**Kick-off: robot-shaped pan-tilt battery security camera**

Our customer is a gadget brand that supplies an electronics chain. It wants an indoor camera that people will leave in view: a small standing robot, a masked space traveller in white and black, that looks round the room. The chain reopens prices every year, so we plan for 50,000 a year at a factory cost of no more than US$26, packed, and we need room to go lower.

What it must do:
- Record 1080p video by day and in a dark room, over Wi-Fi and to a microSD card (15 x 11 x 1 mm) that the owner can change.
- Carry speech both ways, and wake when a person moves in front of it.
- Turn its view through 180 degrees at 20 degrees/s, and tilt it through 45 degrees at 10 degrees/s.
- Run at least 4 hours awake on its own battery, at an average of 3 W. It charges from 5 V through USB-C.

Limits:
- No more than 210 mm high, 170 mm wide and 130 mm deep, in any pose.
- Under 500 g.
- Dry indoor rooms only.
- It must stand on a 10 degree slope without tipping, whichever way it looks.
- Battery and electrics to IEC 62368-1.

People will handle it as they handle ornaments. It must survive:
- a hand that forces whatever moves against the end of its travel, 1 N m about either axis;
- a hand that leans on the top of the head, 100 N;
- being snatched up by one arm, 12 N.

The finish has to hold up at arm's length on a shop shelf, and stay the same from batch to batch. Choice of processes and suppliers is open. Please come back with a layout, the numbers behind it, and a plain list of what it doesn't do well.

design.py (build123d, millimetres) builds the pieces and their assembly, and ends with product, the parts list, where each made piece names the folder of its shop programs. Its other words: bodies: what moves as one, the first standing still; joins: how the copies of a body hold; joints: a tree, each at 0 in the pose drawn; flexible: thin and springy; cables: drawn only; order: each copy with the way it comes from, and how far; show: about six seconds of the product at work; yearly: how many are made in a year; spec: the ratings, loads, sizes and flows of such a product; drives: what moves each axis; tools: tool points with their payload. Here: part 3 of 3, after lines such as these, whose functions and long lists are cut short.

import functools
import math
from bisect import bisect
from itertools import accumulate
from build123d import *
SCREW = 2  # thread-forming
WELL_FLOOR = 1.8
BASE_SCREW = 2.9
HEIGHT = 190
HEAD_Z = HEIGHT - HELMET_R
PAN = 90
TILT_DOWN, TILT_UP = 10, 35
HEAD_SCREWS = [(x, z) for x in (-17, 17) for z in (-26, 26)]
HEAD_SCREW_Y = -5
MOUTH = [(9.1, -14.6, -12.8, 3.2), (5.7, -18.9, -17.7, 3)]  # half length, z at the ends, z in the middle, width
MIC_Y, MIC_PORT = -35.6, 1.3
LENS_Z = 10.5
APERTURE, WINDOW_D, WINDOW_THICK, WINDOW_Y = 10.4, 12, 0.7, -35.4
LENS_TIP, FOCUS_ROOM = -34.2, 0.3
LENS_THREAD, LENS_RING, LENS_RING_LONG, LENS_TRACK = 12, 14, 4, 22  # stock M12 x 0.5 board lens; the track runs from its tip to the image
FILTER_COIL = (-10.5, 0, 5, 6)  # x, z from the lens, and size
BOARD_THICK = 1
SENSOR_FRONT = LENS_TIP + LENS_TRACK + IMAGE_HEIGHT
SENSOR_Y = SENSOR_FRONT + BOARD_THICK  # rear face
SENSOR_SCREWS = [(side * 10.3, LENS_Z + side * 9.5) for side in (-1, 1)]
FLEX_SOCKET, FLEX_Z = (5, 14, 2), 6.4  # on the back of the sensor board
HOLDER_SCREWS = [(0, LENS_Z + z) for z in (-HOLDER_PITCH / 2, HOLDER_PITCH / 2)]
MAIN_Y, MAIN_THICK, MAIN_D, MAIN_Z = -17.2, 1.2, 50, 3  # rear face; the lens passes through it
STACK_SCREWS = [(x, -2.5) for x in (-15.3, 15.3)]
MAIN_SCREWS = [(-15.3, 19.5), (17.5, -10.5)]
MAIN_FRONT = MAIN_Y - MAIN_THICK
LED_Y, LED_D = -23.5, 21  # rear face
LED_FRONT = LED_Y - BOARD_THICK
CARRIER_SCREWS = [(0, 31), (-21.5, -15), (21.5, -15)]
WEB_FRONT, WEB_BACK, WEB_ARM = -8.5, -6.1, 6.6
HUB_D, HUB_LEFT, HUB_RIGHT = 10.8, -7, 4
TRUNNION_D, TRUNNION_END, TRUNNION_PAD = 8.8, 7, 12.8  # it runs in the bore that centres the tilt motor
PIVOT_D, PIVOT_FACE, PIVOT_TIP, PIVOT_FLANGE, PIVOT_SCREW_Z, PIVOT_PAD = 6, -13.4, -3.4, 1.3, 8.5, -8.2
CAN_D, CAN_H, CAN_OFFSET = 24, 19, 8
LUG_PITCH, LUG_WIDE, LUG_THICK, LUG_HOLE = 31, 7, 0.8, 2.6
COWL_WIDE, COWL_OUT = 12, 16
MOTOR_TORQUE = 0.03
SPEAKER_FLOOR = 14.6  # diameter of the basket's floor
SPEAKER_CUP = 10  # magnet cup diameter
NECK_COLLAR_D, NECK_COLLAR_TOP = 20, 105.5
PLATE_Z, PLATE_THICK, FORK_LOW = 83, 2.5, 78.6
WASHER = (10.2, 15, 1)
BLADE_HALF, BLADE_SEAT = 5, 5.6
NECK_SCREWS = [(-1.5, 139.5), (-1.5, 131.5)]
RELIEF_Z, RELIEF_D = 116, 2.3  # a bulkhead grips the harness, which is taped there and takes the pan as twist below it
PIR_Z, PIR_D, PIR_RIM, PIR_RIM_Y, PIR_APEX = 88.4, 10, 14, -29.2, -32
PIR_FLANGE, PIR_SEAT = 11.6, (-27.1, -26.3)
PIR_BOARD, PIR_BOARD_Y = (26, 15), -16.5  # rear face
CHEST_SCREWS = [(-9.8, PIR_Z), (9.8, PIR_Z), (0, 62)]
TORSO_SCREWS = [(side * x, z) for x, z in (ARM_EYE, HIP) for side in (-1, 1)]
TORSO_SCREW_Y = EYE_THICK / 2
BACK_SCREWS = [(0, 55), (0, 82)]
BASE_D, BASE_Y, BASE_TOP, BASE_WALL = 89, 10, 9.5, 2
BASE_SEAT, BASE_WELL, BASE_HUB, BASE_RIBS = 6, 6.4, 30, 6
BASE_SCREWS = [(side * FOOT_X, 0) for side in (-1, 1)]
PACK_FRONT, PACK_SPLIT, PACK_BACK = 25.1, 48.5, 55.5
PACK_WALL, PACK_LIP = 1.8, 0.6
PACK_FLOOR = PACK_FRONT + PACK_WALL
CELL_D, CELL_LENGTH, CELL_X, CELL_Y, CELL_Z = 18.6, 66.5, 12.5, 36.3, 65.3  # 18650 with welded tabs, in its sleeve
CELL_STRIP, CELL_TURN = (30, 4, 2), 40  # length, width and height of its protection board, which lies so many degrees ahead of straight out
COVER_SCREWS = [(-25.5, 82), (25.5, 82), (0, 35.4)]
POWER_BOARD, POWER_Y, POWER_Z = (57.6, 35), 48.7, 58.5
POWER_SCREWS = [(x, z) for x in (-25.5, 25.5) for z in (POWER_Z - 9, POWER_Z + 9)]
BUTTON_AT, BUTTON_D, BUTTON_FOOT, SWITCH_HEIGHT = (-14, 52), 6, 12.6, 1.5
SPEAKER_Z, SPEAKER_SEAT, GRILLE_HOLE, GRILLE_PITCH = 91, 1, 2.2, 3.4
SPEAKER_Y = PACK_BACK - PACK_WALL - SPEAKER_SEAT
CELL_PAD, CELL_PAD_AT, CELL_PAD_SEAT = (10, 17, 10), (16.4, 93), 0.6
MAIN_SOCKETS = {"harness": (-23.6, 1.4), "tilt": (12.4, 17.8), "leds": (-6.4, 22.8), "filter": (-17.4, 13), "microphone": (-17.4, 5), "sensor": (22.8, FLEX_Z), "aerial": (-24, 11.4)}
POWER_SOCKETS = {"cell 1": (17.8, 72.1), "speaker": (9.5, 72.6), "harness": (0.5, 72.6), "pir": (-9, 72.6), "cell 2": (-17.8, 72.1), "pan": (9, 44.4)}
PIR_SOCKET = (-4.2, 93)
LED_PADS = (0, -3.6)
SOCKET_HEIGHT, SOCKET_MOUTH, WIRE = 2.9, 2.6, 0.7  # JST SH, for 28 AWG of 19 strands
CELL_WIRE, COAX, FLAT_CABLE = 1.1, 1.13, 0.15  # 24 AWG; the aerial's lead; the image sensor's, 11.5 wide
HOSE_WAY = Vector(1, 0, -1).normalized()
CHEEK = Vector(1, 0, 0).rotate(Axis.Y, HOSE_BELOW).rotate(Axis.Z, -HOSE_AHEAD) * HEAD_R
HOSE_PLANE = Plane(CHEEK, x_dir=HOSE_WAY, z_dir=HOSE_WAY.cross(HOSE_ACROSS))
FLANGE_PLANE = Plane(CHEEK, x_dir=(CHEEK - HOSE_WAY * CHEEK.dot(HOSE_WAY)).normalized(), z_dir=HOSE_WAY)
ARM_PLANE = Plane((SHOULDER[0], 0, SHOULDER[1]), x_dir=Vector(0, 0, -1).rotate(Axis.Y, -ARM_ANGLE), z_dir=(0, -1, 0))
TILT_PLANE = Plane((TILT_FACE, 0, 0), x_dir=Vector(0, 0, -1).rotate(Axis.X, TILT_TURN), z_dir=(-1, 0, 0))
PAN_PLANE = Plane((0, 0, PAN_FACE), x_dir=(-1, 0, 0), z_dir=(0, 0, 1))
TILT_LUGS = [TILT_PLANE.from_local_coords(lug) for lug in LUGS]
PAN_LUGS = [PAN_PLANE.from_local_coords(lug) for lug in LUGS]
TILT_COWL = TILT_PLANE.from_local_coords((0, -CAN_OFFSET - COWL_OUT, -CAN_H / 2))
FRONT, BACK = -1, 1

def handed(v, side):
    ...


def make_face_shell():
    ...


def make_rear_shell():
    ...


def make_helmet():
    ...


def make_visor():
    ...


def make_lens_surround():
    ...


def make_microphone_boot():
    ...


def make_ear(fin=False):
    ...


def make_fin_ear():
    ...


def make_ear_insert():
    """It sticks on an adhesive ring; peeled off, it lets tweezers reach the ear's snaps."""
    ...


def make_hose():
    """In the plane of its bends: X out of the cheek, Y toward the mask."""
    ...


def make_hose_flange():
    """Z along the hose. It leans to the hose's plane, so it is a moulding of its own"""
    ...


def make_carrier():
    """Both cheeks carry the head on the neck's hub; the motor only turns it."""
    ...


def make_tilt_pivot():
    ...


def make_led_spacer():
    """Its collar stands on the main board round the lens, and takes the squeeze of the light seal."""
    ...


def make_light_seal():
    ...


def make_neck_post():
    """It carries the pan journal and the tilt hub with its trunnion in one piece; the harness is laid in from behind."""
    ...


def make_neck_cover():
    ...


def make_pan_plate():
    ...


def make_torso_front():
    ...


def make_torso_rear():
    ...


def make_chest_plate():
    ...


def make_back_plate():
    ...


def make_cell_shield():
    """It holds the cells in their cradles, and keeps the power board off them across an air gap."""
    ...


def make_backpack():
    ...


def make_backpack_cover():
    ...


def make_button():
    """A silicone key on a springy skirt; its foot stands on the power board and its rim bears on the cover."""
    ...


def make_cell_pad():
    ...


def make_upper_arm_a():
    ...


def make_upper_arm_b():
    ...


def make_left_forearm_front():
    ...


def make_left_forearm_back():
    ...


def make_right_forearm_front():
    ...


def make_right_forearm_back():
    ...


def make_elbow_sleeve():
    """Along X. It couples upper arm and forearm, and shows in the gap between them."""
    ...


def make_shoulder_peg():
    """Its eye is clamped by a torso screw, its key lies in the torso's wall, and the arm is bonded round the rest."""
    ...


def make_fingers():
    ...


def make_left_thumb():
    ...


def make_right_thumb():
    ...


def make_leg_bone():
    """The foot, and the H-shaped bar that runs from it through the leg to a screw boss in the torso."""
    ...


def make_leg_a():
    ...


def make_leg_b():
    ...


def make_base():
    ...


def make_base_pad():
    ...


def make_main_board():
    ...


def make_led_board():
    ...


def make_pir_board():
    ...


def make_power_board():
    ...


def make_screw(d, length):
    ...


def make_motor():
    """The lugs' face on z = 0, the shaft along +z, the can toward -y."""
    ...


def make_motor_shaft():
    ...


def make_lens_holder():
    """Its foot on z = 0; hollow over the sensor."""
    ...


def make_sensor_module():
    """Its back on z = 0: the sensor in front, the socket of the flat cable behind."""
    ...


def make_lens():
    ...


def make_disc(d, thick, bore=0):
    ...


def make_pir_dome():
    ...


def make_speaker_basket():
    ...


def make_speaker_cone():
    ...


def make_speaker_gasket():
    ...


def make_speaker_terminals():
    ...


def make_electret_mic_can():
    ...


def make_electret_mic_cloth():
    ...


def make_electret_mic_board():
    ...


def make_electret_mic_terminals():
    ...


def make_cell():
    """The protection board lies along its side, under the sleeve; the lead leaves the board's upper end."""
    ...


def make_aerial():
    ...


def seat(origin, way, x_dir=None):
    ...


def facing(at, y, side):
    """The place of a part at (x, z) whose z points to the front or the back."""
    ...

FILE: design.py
if __name__ == "__main__":
    head, other = Pos(0, 0, HEAD_Z), Rot(0, 0, 180)
    speaker, microphone = facing((0, SPEAKER_Z), SPEAKER_Y, BACK), head * facing((0, MOUTH[1][2]), MIC_Y, FRONT)
    hose, flange, insert, peg, sleeve, fingers = make_hose(), make_hose_flange(), make_ear_insert(), make_shoulder_peg(), make_elbow_sleeve(), make_fingers()
    upper_a, upper_b, leg_a, leg_b, bone = make_upper_arm_a(), make_upper_arm_b(), make_leg_a(), make_leg_b(), make_leg_bone()
    motor, shaft, cell, pad = make_motor(), make_motor_shaft(), make_cell(), make_cell_pad()
    motor_screw, short, medium, neck_screw, long = (make_screw(SCREW, length) for length in (5, 6, 8, 10, 12))
    base_screw = make_screw(BASE_SCREW, 9.5)
    assembly = Compound(children=[
        make_torso_front(),  # Torso front-1
        make_torso_rear(),  # Torso rear-1
        make_chest_plate(),  # Chest plate-1
        make_back_plate(),  # Back plate-1
        facing((0, PIR_Z), PIR_SEAT[1], FRONT) * make_pir_dome(),  # PIR dome-1
        facing((0, 0), PIR_BOARD_Y, FRONT) * make_pir_board(),  # PIR board-1
        make_pan_plate(),  # Pan plate-1
        Pos(0, 0, PLATE_Z + PLATE_THICK) * make_disc(WASHER[1], WASHER[2], WASHER[0]),  # Pan washer-1
        PAN_PLANE.location * motor,  # Motor-1
        PAN_PLANE.location * shaft,  # Motor shaft-1
        make_backpack(),  # Backpack-1
        make_backpack_cover(),  # Backpack cover-1
        *[Pos(side * CELL_X, CELL_Y, CELL_Z) * Rot(0, 0, side * (90 - CELL_TURN) - 90) * cell for side in (1, -1)],  # Cell
        make_cell_shield(),  # Cell shield-1
        *[facing((side * CELL_PAD_AT[0], CELL_PAD_AT[1]), PACK_BACK - PACK_WALL - CELL_PAD_SEAT, FRONT) * pad for side in (1, -1)],  # Cell pad
        facing((0, 0), POWER_Y, BACK) * make_power_board(),  # Power board-1
        facing(BUTTON_AT, POWER_Y + BOARD_THICK, BACK) * make_button(),  # Button-1
        speaker * make_speaker_basket(),  # Speaker basket-1
        speaker * make_speaker_cone(),  # Speaker cone-1
        speaker * make_speaker_gasket(),  # Speaker gasket-1
        speaker * make_speaker_terminals(),  # Speaker terminals-1
        *[turn * peg for turn in (Pos(), other)],  # Shoulder peg
        *[turn * upper_a for turn in (Pos(), other)],  # Upper arm A
        *[turn * upper_b for turn in (Pos(), other)],  # Upper arm B
        *[turn * ARM_PLANE.location * sleeve for turn in (Pos(), other)],  # Elbow sleeve
        make_left_forearm_front(),  # Left forearm front-1
        make_left_forearm_back(),  # Left forearm back-1
        other * make_right_forearm_front(),  # Right forearm front-1
        other * make_right_forearm_back(),  # Right forearm back-1
        *[turn * fingers for turn in (Pos(), other)],  # Fingers
        make_left_thumb(),  # Left thumb-1
        other * make_right_thumb(),  # Right thumb-1
        *[turn * bone for turn in (Pos(), other)],  # Leg bone
        *[turn * leg_a for turn in (Pos(), other)],  # Leg A
        *[turn * leg_b for turn in (Pos(), other)],  # Leg B
        make_base(),  # Base-1
        Pos(0, BASE_Y, 0) * make_base_pad(),  # Base pad-1
        make_neck_post(),  # Neck post-1
        make_neck_cover(),  # Neck cover-1
        head * TILT_PLANE.location * motor,  # Motor-2
        head * seat(TILT_PLANE.origin, (-1, 0, 0), (0, 0, 1)) * shaft,  # Motor shaft-2
        head * make_carrier(),  # Carrier-1
        head * make_tilt_pivot(),  # Tilt pivot-1
        head * facing((0, 0), MAIN_Y, FRONT) * make_main_board(),  # Main board-1
        head * facing((0, 0), SENSOR_Y, FRONT) * make_sensor_module(),  # Sensor module-1
        head * facing((0, LENS_Z), SENSOR_FRONT, FRONT) * make_lens_holder(),  # Lens holder-1
        head * facing((0, LENS_Z), SENSOR_FRONT, FRONT) * make_lens(),  # Lens-1
        head * make_led_spacer(),  # LED spacer-1
        head * facing((0, 0), LED_Y, FRONT) * make_led_board(),  # LED board-1
        head * facing((0, LENS_Z), LED_FRONT, FRONT) * make_light_seal(),  # Light seal-1
        head * make_face_shell(),  # Face shell-1
        head * make_visor(),  # Visor-1
        head * make_lens_surround(),  # Lens surround-1
        head * facing((0, LENS_Z), WINDOW_Y, FRONT) * make_disc(WINDOW_D, WINDOW_THICK),  # Lens window-1
        head * make_microphone_boot(),  # Microphone boot-1
        microphone * make_electret_mic_can(),  # Microphone can-1
        microphone * make_electret_mic_cloth(),  # Microphone cloth-1
        microphone * make_electret_mic_board(),  # Microphone board-1
        microphone * make_electret_mic_terminals(),  # Microphone terminals-1
        *[head * seat(handed(CHEEK, side), handed(HOSE_WAY, side), handed(FLANGE_PLANE.x_dir, side)) * flange for side in (1, -1)],  # Hose flange
        *[head * seat(handed(CHEEK, side), handed(HOSE_PLANE.z_dir, side) * side, handed(HOSE_WAY, side)) * hose for side in (1, -1)],  # Hose
        head * make_rear_shell(),  # Rear shell-1
        head * make_aerial(),  # Aerial-1
        head * make_helmet(),  # Helmet-1
        head * make_fin_ear(),  # Fin ear-1
        head * other * make_ear(),  # Ear-1
        *[head * turn * insert for turn in (Pos(), other)],  # Ear insert
        *[seat(at - Vector(0, 0, LUG_THICK), (0, 0, -1)) * motor_screw for at in PAN_LUGS],  # Pan motor screw
        *[head * seat(at + Vector(LUG_THICK, 0, 0), (1, 0, 0)) * motor_screw for at in TILT_LUGS],  # Tilt motor screw
        head * seat((PIVOT_FACE - PIVOT_FLANGE, 0, PIVOT_SCREW_Z), (-1, 0, 0)) * short,  # Pivot screw-1
        *[head * facing(at, SENSOR_Y, BACK) * motor_screw for at in HOLDER_SCREWS],  # Holder screw
        *[head * facing(at, SENSOR_FRONT, FRONT) * motor_screw for at in SENSOR_SCREWS],  # Sensor screw
        *[head * facing(at, MAIN_FRONT, FRONT) * short for at in MAIN_SCREWS],  # Main board screw
        *[head * facing(at, LED_FRONT, FRONT) * long for at in STACK_SCREWS],  # Stack screw
        *[head * facing(at, WEB_BACK, BACK) * medium for at in CARRIER_SCREWS],  # Carrier screw
        *[head * facing(at, HEAD_SCREW_Y + WELL_FLOOR, BACK) * medium for at in HEAD_SCREWS],  # Head screw
        *[facing(at, BLADE_SEAT, BACK) * neck_screw for at in NECK_SCREWS],  # Neck screw
        *[facing(at, PIR_BOARD_Y, BACK) * medium for at in CHEST_SCREWS[:2]],  # PIR board screw
        facing(CHEST_SCREWS[2], PIR_BOARD_Y, BACK) * medium,  # Chest screw-1
        *[facing(at, TORSO_SCREW_Y + WELL_FLOOR, BACK) * medium for at in TORSO_SCREWS],  # Torso screw
        *[facing(at, PACK_FLOOR, BACK) * long for at in BACK_SCREWS],  # Backpack screw
        *[facing(at, POWER_Y + BOARD_THICK, BACK) * neck_screw for at in POWER_SCREWS],  # Power board screw
        *[facing(at, PACK_SPLIT + WELL_FLOOR, BACK) * medium for at in COVER_SCREWS],  # Cover screw
        *[seat((x, y, BASE_SEAT), (0, 0, -1)) * base_screw for x, y in BASE_SCREWS],  # Base screw
    ])


def made(name, material="ABS", finish="white plastic", **more):
    return {name: {"folder": name.lower().replace(" ", "_"), "material": material, "finish": finish, **more}}


def copies(name, count):
    return [f"{name}-{k + 1}" for k in range(count)]


def put(names, way, travel):
    return {"put": [names] if isinstance(names, str) else names, "from": list(way), "travel": travel}


def arm_steps(k, hand):
    """The +x arm is built on its back half; the other arm is the same turned about z."""
    first, second = ("B", "A") if k == 1 else ("A", "B")
    return {"group": f"{hand} arm", "steps": [
        {"put": [f"{hand} forearm back-1"]}, put(f"Elbow sleeve-{k}", AHEAD, 40), put(f"{hand} forearm front-1", AHEAD, 40), put(f"Fingers-{k}", (3 - 2 * k, 0, 0), 30), put(f"{hand} thumb-1", AHEAD, 20),
        put(f"Upper arm {first}-{k}", BEHIND, 30), put(f"Shoulder peg-{k}", AHEAD, 30), put(f"Upper arm {second}-{k}", AHEAD, 30)]}


def leg_steps(k):
    turn = 3 - 2 * k
    return {"group": f"leg {k}", "steps": [{"put": [f"Leg A-{k}"]}, put(f"Leg bone-{k}", (0, turn, 0), 20), put(f"Leg B-{k}", (0, turn, 0), 30)]}


def on_head(x, y, z, *way):
    return ["head", [x, y, HEAD_Z + z], *([list(way)] if way else [])]


def on_body(x, y, z, *way):
    return ["body", [x, y, z], *([list(way)] if way else [])]


def on_neck(x, y, z, *way):
    return ["neck", [x, y, z], *([list(way)] if way else [])]


def from_power(name):
    x, z = POWER_SOCKETS[name]
    up = math.copysign(1, z - POWER_Z)
    return on_body(x, POWER_Y + BOARD_THICK + SOCKET_HEIGHT / 2, z + up * SOCKET_MOUTH, 0, 0, up)


def to_main(name, side):
    """The end of a lead in an upright socket on that side of the main board."""
    x, z = MAIN_SOCKETS[name]
    return on_head(x, (MAIN_FRONT if side == FRONT else MAIN_Y) + side * SOCKET_HEIGHT, z, 0, -side, 0)


def into_main(name, mouth, height, way):
    """The end of a lead in a flat socket on the back of the main board, so far from its middle against the way it goes in."""
    x, z = MAIN_SOCKETS[name]
    return on_head(x - way[0] * mouth, MAIN_Y + height, z - way[2] * mouth, *way)


def lead(colours, *through, d=WIRE):
    """The wires of one lead, laid side by side round its line."""
    colours, points, across, frames = colours.split(), [Vector(at[1]) for at in through], Vector(1, 0.3, 0.1), []
    for k, at in enumerate(through):
        way = (Vector(at[2]) if at[2:] else points[k + 1] - points[k - 1]).normalized()
        across = (across - way * across.dot(way)).normalized()
        frames.append((across, way.cross(across)))
    ring = len(colours) - (len(colours) in (1, 8))  # a single wire, or an eighth, lies in the middle
    places = [(math.tau * k / ring, d / 2 / math.sin(math.pi / ring)) for k in range(ring)] + [(0, 0)]
    return [{"d": d, "finish": f"{colour} plastic", "through": [[at[0], list(point + (u * math.cos(turn) + v * math.sin(turn)) * r), *at[2:]] for at, point, (u, v) in zip(through, points, frames)]}
            for colour, (turn, r) in zip(colours, places)]


AHEAD, BEHIND, ABOVE, BELOW, LEFT, RIGHT = (0, -1, 0), (0, 1, 0), (0, 0, 1), (0, 0, -1), (1, 0, 0), (-1, 0, 0)  # the robot's own left and right
BLACK = "black plastic"
STEPPER_WIRES = "red blue pink yellow orange"
MOTOR = "24BYJ48 geared stepper motor 5 V 0.2 A, 1:64, can 24 mm, shaft 5 mm"
SPEAKER, SPEAKER_PARTS = "small loudspeaker 20 x 4, 8 ohm, 0.5 W", [f"Speaker {name}-1" for name in ("basket", "cone", "gasket", "terminals")]
MICROPHONE, MICROPHONE_PARTS = "electret microphone capsule 6 x 2.7, solder pads, -42 dB", [f"Microphone {name}-1" for name in ("can", "cloth", "board", "terminals")]
SCREWS = {"Pan motor screw": 5, "Tilt motor screw": 5, "Pivot screw": 6, "Holder screw": 5, "Sensor screw": 5, "Main board screw": 6, "Stack screw": 12, "Carrier screw": 8, "Head screw": 8, "Neck screw": 10,
          "PIR board screw": 8, "Chest screw": 8, "Torso screw": 8, "Backpack screw": 12, "Power board screw": 10, "Cover screw": 8}
LENS_MOUNT = {"d": LENS_THREAD, "pitch": 0.5, "from": [0, 0, 3], "to": [0, 0, SENSOR_FRONT - LED_FRONT]}

product = {
    "name": "Robot-shaped pan-tilt security camera",
    "yearly": 50000,
    "pieces": {
        **made("Face shell"), **made("Rear shell"), **made("Helmet", finish=BLACK), **made("Visor", "PC", BLACK),  # the visor's black dye passes infrared
        **made("Lens surround", finish=BLACK), **made("Microphone boot", "silicone", "black rubber"), **made("Ear"), **made("Fin ear"), **made("Ear insert", finish=BLACK),
        **made("Hose", "TPE", "black rubber"), **made("Hose flange", finish=BLACK), **made("Carrier", finish=BLACK), **made("Tilt pivot", "acetal (POM)"), **made("LED spacer", finish=BLACK),
        **made("Light seal", "foam", "black foam"), **made("Neck post"), **made("Neck cover"), **made("Pan plate", finish=BLACK),
        **made("Torso front", finish=BLACK), **made("Torso rear", finish=BLACK), **made("Chest plate"), **made("Back plate"), **made("Backpack", "PC-ABS V0"), **made("Backpack cover", "PC-ABS V0"),
        **made("Button", "silicone", "grey rubber"), **made("Cell pad", "foam", "black foam"), **made("Cell shield", "PC-ABS V0", BLACK),
        **made("Shoulder peg", finish=BLACK), **made("Upper arm A"), **made("Upper arm B"), **made("Elbow sleeve", finish=BLACK),
        **made("Left forearm front"), **made("Left forearm back"), **made("Right forearm front"), **made("Right forearm back"),
        **made("Fingers", "TPE", "black rubber"), **made("Left thumb", "TPE", "black rubber"), **made("Right thumb", "TPE", "black rubber"),
        **made("Leg bone", finish=BLACK), **made("Leg A"), **made("Leg B"), **made("Base"), **made("Base pad", "foam", "white foam"),
        **made("Main board", "FR4", "green"), **made("LED board", "FR4", "black"), **made("PIR board", "FR4", "green"), **made("Power board", "FR4", "green"),
        "Motor": {"bought": MOTOR, "material": "zinc steel", "finish": "zinc steel", "grams": 30},
        "Motor shaft": {"bought": MOTOR, "material": "brass", "finish": "brass", "grams": 2},
        "Pan washer": {"bought": "acetal thrust washer 10.2 x 15 x 1", "material": "acetal (POM)", "finish": "white plastic", "grams": 0.13},
        "Sensor module": {"bought": "IMX307 image sensor module 25 x 24, 1080p, 1/2.8 inch, MIPI CSI-2 on a 22-way flat cable, 3.3 V", "material": "glass epoxy board", "finish": "green", "grams": 2},
        "Lens holder": {"bought": "M12 x 0.5 lens holder with switched infrared filter, 3.3 V, screws 20 apart", "material": "PC", "finish": BLACK, "grams": 2.5, "threads": [{"male": False, **LENS_MOUNT}]},
        "Lens": {"bought": "M12 x 0.5 board lens 4 mm, 1080p, front ring 14, track 22", "material": "PC", "finish": BLACK, "grams": 3.5, "threads": [{"male": True, **LENS_MOUNT, "from": [0, 0, 4.5]}]},
        "Lens window": {"bought": "coated acrylic window 12 x 0.7 with adhesive ring", "material": "acrylic", "finish": "clear", "grams": 0.08},
        "PIR dome": {"bought": "Fresnel dome 10 mm for a PIR sensor", "material": "HDPE", "finish": BLACK, "grams": 0.15},
        "Microphone can": {"bought": MICROPHONE, "material": "aluminium", "finish": "aluminium", "grams": 0.16},
        "Microphone cloth": {"bought": MICROPHONE, "material": "polyester cloth", "finish": "black", "grams": 0.001},
        "Microphone board": {"bought": MICROPHONE, "material": "glass epoxy board", "finish": "green", "grams": 0.084},
        "Microphone terminals": {"bought": MICROPHONE, "material": "tinned copper", "finish": "tin", "grams": 0.004},
        "Speaker basket": {"bought": SPEAKER, "material": "zinc steel", "finish": "zinc steel", "grams": 2.4},
        "Speaker cone": {"bought": SPEAKER, "material": "paper or polyester film", "finish": "black", "grams": 0.08, "flexible": True},
        "Speaker gasket": {"bought": SPEAKER, "material": "grey board", "finish": "grey", "grams": 0.04},
        "Speaker terminals": {"bought": SPEAKER, "material": "epoxy board with solder pads", "finish": "green", "grams": 0.01},
        "Aerial": {"bought": "adhesive flexible 2.4 GHz aerial 24 x 14 with U.FL lead 110 long", "material": "polyimide", "finish": BLACK, "grams": 0.4},

        "Cell": {"bought": "lithium-ion cell 18650, 3.7 V 2000 mAh, 66.5 long at most, with protection board along its side, thermistor and 3-way 24 AWG lead with Pico-Lock plug", "material": "steel", "finish": "blue plastic", "grams": 45},
        **{name: {"bought": f"TAPPING {SCREW}x{length}"} for name, length in SCREWS.items()},
        "Base screw": {"bought": f"TAPPING {BASE_SCREW}x9.5"},
    },
    "bodies": {
        "body": ["Torso front-1"],
        "neck": ["Neck post-1", "Neck cover-1", *copies("Neck screw", 2), *copies("Motor shaft", 2)],
        "head": [*(f"{name}-1" for name in ("Face shell", "Rear shell", "Helmet", "Visor", "Lens surround", "Lens window", "Microphone boot", "Ear", "Fin ear", "Aerial", "Carrier", "Tilt pivot",
                                            "Pivot screw", "Main board", "Sensor module", "Lens holder", "Lens", "LED spacer", "LED board", "Light seal")), "Motor-2", *MICROPHONE_PARTS,
                 *(copy for name in ("Ear insert", "Hose", "Hose flange", "Tilt motor screw", "Holder screw", "Sensor screw", "Main board screw", "Stack screw") for copy in copies(name, 2)),
                 *copies("Carrier screw", 3), *copies("Head screw", 4)],
    },
    "joins": [
        ["Visor-1", "Face shell-1", "glue"], ["Lens surround-1", "Visor-1", "glue"], ["Lens window-1", "Lens surround-1", "glue"], ["Aerial-1", "Rear shell-1", "glue"],
        ["Microphone boot-1", "Face shell-1", "press"], ["Microphone can-1", "Microphone boot-1", "press"], ["Light seal-1", "LED board-1", "glue"],
        ["Fin ear-1", "Rear shell-1", "snap"], ["Ear-1", "Rear shell-1", "snap"], ["Ear insert-1", "Fin ear-1", "glue"], ["Ear insert-2", "Ear-1", "glue"],
        ["Motor shaft-1", "Neck post-1", "press"], ["Motor shaft-2", "Neck post-1", "press"],
        ["Lens-1", "Lens holder-1", "glue"],  # a drop of thread lock keeps the focus
        ["Speaker gasket-1", "Backpack cover-1", "glue"], ["Base pad-1", "Base-1", "glue"],
        ["Left forearm front-1", "Left forearm back-1", "glue"], ["Right forearm front-1", "Right forearm back-1", "glue"],
        ["Left thumb-1", "Left forearm front-1", "snap"], ["Right thumb-1", "Right forearm front-1", "snap"],
        *(join for k, hand in ((1, "Left"), (2, "Right")) for join in (
            [f"Hose-{k}", "Face shell-1", "snap"], [f"Hose flange-{k}", "Face shell-1", "glue"], [f"Cell pad-{k}", "Backpack cover-1", "glue"],
            [f"Shoulder peg-{k}", f"Upper arm A-{k}", "glue"], [f"Shoulder peg-{k}", f"Upper arm B-{k}", "glue"],
            [f"Upper arm A-{k}", f"Upper arm B-{k}", "glue"], [f"Upper arm A-{k}", f"Elbow sleeve-{k}", "glue"], [f"Upper arm B-{k}", f"Elbow sleeve-{k}", "glue"],
            [f"{hand} forearm front-1", f"Elbow sleeve-{k}", "glue"], [f"{hand} forearm back-1", f"Elbow sleeve-{k}", "glue"], [f"Fingers-{k}", f"{hand} forearm front-1", "snap"],
            [f"Leg A-{k}", f"Leg B-{k}", "glue"], [f"Leg bone-{k}", f"Leg A-{k}", "glue"], [f"Leg bone-{k}", f"Leg B-{k}", "glue"])),
    ],
    "joints": [
        {"name": "pan", "type": "hinge", "on": "body", "moves": "neck", "at": [0, 0, NECK_COLLAR_TOP - 2], "axis": [0, 0, 1], "range": [-PAN, PAN]},
        {"name": "tilt", "type": "hinge", "on": "neck", "moves": "head", "at": [0, 0, HEAD_Z], "axis": [-1, 0, 0], "range": [-TILT_DOWN, TILT_UP]},
    ],
    "drives": [
        {"joint": "pan", "by": ["Motor-1", "Motor shaft-1"], "rated": MOTOR_TORQUE, "peak": 0.035, "speed": 20, "brake": False},
        {"joint": "tilt", "by": ["Motor-2", "Motor shaft-2"], "rated": MOTOR_TORQUE, "peak": 0.035, "speed": 10, "brake": False},
    ],
    "tools": [{"on": "Lens-1", "at": [0, LENS_TIP, HEAD_Z + LENS_Z], "payload_kg": 0}],
    # Rails: 5 V 2 A from the USB-C socket (2.5 A fuse), through the charger to two cells side by side (3.7 V, a 3 A fuse each). From socket or cells: 3.3 V 0.1 A, always on, for the
    # wake controller and the PIR; the amplifier, 0.2 A; the head, 0.7 A at most, behind a load switch and a 1 A fuse; and, behind a second load switch, a 5 V 0.55 A boost for both motors and the infrared lamp.
    # In the head, step-down converters: 3.3 V 0.3 A for the radio, which in network standby stays on and can call the wake controller; and, while the 5 V is on, 3.3 V 0.2 A for
    # processor, card and image sensor, 1.8 V 0.1 A for the DRAM and 1.2 V 0.4 A for the core; 3 V for the microphone.
    # Pan motor 0.2 A: ULN2003 on the power board, pan lead. Tilt motor 0.2 A: ULN2003 on the main board, tilt lead. Neither has a brake or an encoder: they home on their stops.
    # PIR: the wake controller's input, PIR lead. Speaker: PAM8302, speaker lead. Infrared lamp 0.12 A: AO3400A, LED lead. Filter: DRV8837, filter lead.
    # Image sensor: the processor's MIPI input, flat cable. Microphone: the processor's balanced input, microphone lead. Cell voltage: the wake controller's converter.
    # The wake controller opens both load switches, which cuts motors, processor and radio: in sleep, at the button, and when the cells run low. Network standby leaves the head's closed.
    "cables": [
        *lead("red black orange black white green blue yellow", from_power("harness"), on_body(0.5, 49, 80.2), on_body(0.5, 43.6, 84.4), on_body(0.5, 36, 88.6), on_body(0.4, 26, 91.4), on_body(0, 9, 92.2, *AHEAD),
              on_neck(0, 0, 101.2, *ABOVE), on_neck(0, 0, RELIEF_Z, *ABOVE), on_neck(-1.8, 1.3, 121), on_neck(-8, 1.7, 126, -0.85, 0.1, 0.5),  # pan twists it along the neck's axis
              on_head(-15, 5.5, -17.6), on_head(-21, 7.5, -8), on_head(-23.6, 0, 0), to_main("harness", BACK)),  # the loop that tilt draws on
        *lead(STEPPER_WIRES, from_power("pan"), on_body(8.2, 49.6, 38), on_body(5.4, 45.8, 37.8), on_body(2.6, 43.4, 41), on_body(0.4, 40, 46.6), on_body(0, 35, 55), on_body(0, 30, 62), on_body(0, CAN_OFFSET + COWL_OUT, 64, *AHEAD)),
        *lead("red yellow black", from_power("pir"), on_body(-7.8, 49.2, 80), on_body(-3.6, 44.6, 85.4), on_body(-1.8, 38, 91.6), on_body(-2.6, 26, 93.2), on_body(-8, 13, 94.5), on_body(-11.2, 0, 96), on_body(-7.6, -7.8, 94.2),
              on_body(PIR_SOCKET[0], PIR_BOARD_Y + SOCKET_HEIGHT, PIR_SOCKET[1], *AHEAD)),
        *(wire for k, side in ((1, 1), (2, -1)) for wire in lead("red white black", from_power(f"cell {k}"), on_body(side * 19.8, 47, 80), on_body(side * 22.6, 41.4, 85), on_body(side * 23.3, 36, 87),
                                                                     on_body(side * 22.1, 31.4, 85), on_body(side * 20.8, 29.4, CELL_Z + CELL_STRIP[0] / 2, *BELOW), d=CELL_WIRE)),
        *lead("red black", from_power("speaker"), on_body(8.8, 48.2, 81.4), on_body(8, 47, 92), on_body(4, 46.6, 100), on_body(-4, 46.6, 100), on_body(-8, 47, 93), on_body(-6, 47.8, 86.6),  # the cover can lie beside the pack
              on_body(0, SPEAKER_Y - 3.8, SPEAKER_Z - (SPEAKER_FLOOR + SPEAKER_CUP) / 4, *LEFT)),
        *lead(STEPPER_WIRES, on_head(*TILT_COWL, *-TILT_PLANE.y_dir), on_head(18, 23.3, 16.8), on_head(18, 18, 20.6), on_head(19.6, 3, 19.8), on_head(21.6, -10.4, 18.4), into_main("tilt", SOCKET_MOUTH, SOCKET_HEIGHT / 2, RIGHT)),
        *lead("red black", on_head(LED_PADS[0], LED_Y, LED_PADS[1], *BEHIND), on_head(-3.6, -20.7, -2.8), on_head(-10.6, -20.4, 3.4), on_head(-11.6, -20.4, 13), on_head(-11.4, -23.4, 19.6), on_head(-8.4, -25.2, 22.4), to_main("leds", FRONT)),
        *lead("red black", on_head(FILTER_COIL[0] - FILTER_COIL[2] / 2, SENSOR_FRONT - 1.2, 9, *RIGHT), on_head(-16.2, -10.2, 9), on_head(-18.6, -5.6, 10), on_head(-18.4, -6.6, 14), to_main("filter", BACK)),
        *lead("red black", on_head(0, MIC_Y + 0.2, MOUTH[1][2], *BEHIND), on_head(-3.6, -28.6, -15.6), on_head(-14, -24, -11.6), on_head(-23, -20.6, -11), on_head(-27, -12, -10), on_head(-28.4, 2, -7),  # round the board's edge
              on_head(-26.4, 12.6, -1), on_head(-21.6, 10.6, 5.6), on_head(-18.8, -1, 5.2), to_main("microphone", BACK)),
        *lead("grey", on_head(-25, 23.9, -11, 0.3, -0.2, -0.9), on_head(-19, 23, -16.4), on_head(-8, 27, -15), on_head(1, 29, -2), on_head(-2, 25, 12), on_head(-14, 16, 19), on_head(-22, 2, 20.4), on_head(-23.8, -11.4, 18.6),
              into_main("aerial", 0, 1.6, BELOW), d=COAX),  # long enough to be plugged in with the rear shell lying beside the head
        *lead("white", on_head(FLEX_SOCKET[0] * 1.5, SENSOR_Y + FLEX_SOCKET[2] / 2, FLEX_Z, *LEFT), on_head(12, SENSOR_Y + FLEX_SOCKET[2] / 2, FLEX_Z, *LEFT), into_main("sensor", 4.4, 1, LEFT), d=FLAT_CABLE),
    ],
    "order": [
        {"group": "neck", "steps": [{"put": ["Neck post-1"]}, put("Neck cover-1", BEHIND, 25), put(copies("Neck screw", 2), BEHIND, 15)]},
        {"group": "camera", "steps": [{"put": ["Sensor module-1"]}, put("Lens holder-1", AHEAD, 15), put(copies("Holder screw", 2), BEHIND, 10), put("Lens-1", AHEAD, 25)]},
        {"group": "carrier", "steps": [
            {"put": ["Carrier-1"]}, {"put": ["@neck"], "path": [[HUB_RIGHT - TRUNNION_END - 0.1, 0, 0], [0, 40, 0]]}, put(["Motor-2", "Motor shaft-2"], LEFT, 35), put(copies("Tilt motor screw", 2), LEFT, 30), put("Tilt pivot-1", RIGHT, 25), put("Pivot screw-1", RIGHT, 20),
            put("@camera", AHEAD, 20), put(copies("Sensor screw", 2), AHEAD, 30), put("Main board-1", AHEAD, 25), put(copies("Main board screw", 2), AHEAD, 25),
            put("LED spacer-1", AHEAD, 25), put("LED board-1", AHEAD, 20), put(copies("Stack screw", 2), AHEAD, 30), put("Light seal-1", AHEAD, 15)]},
        {"group": "microphone", "steps": [{"put": ["Microphone boot-1"]}, put(MICROPHONE_PARTS, BEHIND, 10)]},
        {"group": "rear shell", "steps": [{"put": ["Rear shell-1"]}, put("Aerial-1", AHEAD, 45)]},
        {"group": "pan drive", "steps": [{"put": ["Pan plate-1"]}, put(["Motor-1", "Motor shaft-1"], BELOW, 20), put(copies("Pan motor screw", 2), BELOW, 30), put("Pan washer-1", ABOVE, 10)]},
        {"group": "head", "steps": [
            {"put": ["Face shell-1"]}, put("Visor-1", AHEAD, 35), put("Lens surround-1", AHEAD, 25), put("Lens window-1", AHEAD, 15), put("@microphone", BEHIND, 50),
            *(put(f"{name}-{k}", handed(HOSE_WAY, side), 30) for name in ("Hose flange", "Hose") for k, side in ((1, 1), (2, -1))),
            put("@carrier", BEHIND, 45), put(copies("Carrier screw", 3), BEHIND, 45), put("@rear shell", BEHIND, 45), put(copies("Head screw", 4), BEHIND, 55), put("Helmet-1", ABOVE, 55),
            put("Fin ear-1", LEFT, 15), put("Ear-1", RIGHT, 15), put("Ear insert-1", LEFT, 10), put("Ear insert-2", RIGHT, 10), put("@pan drive", BELOW, 20)]},
        arm_steps(1, "Left"), arm_steps(2, "Right"), leg_steps(1), leg_steps(2),
        {"group": "cover", "steps": [{"put": ["Backpack cover-1"]}, put(SPEAKER_PARTS, AHEAD, 20), put(["Button-1", *copies("Cell pad", 2)], AHEAD, 20)]},
        {"put": ["Torso front-1"]}, put("PIR dome-1", AHEAD, 15), put("Chest plate-1", AHEAD, 35), put("Chest screw-1", BEHIND, 30), put("PIR board-1", BEHIND, 30), put(copies("PIR board screw", 2), BEHIND, 30),
        put("@leg 1", BEHIND, 60), put("@leg 2", BEHIND, 60), put("@head", BEHIND, 80), put("@Left arm", BEHIND, 70), put("@Right arm", BEHIND, 70),
        put("Torso rear-1", BEHIND, 45), put(copies("Torso screw", 4), BEHIND, 50), put("Back plate-1", BEHIND, 45), put("Backpack-1", BEHIND, 30), put(copies("Backpack screw", 2), BEHIND, 35),
        put(copies("Cell", 2), BEHIND, 30), put("Cell shield-1", BEHIND, 20), put("Power board-1", BEHIND, 15), put(copies("Power board screw", 4), BEHIND, 15), put("@cover", BEHIND, 20), put(copies("Cover screw", 3), BEHIND, 20),
        put("Base-1", BELOW, 15), put(copies("Base screw", 2), BELOW, 20), put("Base pad-1", BELOW, 10),
    ],
    "show": [{"move": {"pan": -70}, "seconds": 1.2}, {"move": {"tilt": 25}, "seconds": 0.8}, {"move": {"pan": 70}, "seconds": 2}, {"move": {"tilt": TILT_UP}, "seconds": 0.6},
             {"move": {"pan": 0, "tilt": -TILT_DOWN}, "seconds": 1.4}, {"move": {"tilt": 0}, "seconds": 0.4}],
    "spec": {"size": [150, None, HEIGHT], "grams": 430, "volts": 5, "watts": 3,
             # A hand forces the head against its stops, leans on it, or snatches the robot up by an arm.
             "loads": [{"joint": "pan", "newton_metres": 1}, {"joint": "tilt", "newton_metres": 1}, {"on": "Helmet-1", "newtons": 100, "way": list(BELOW), "at": [0, 0, HEIGHT]},
                       {"on": "Left forearm front-1", "newtons": 12, "way": list(ABOVE)}]},
}
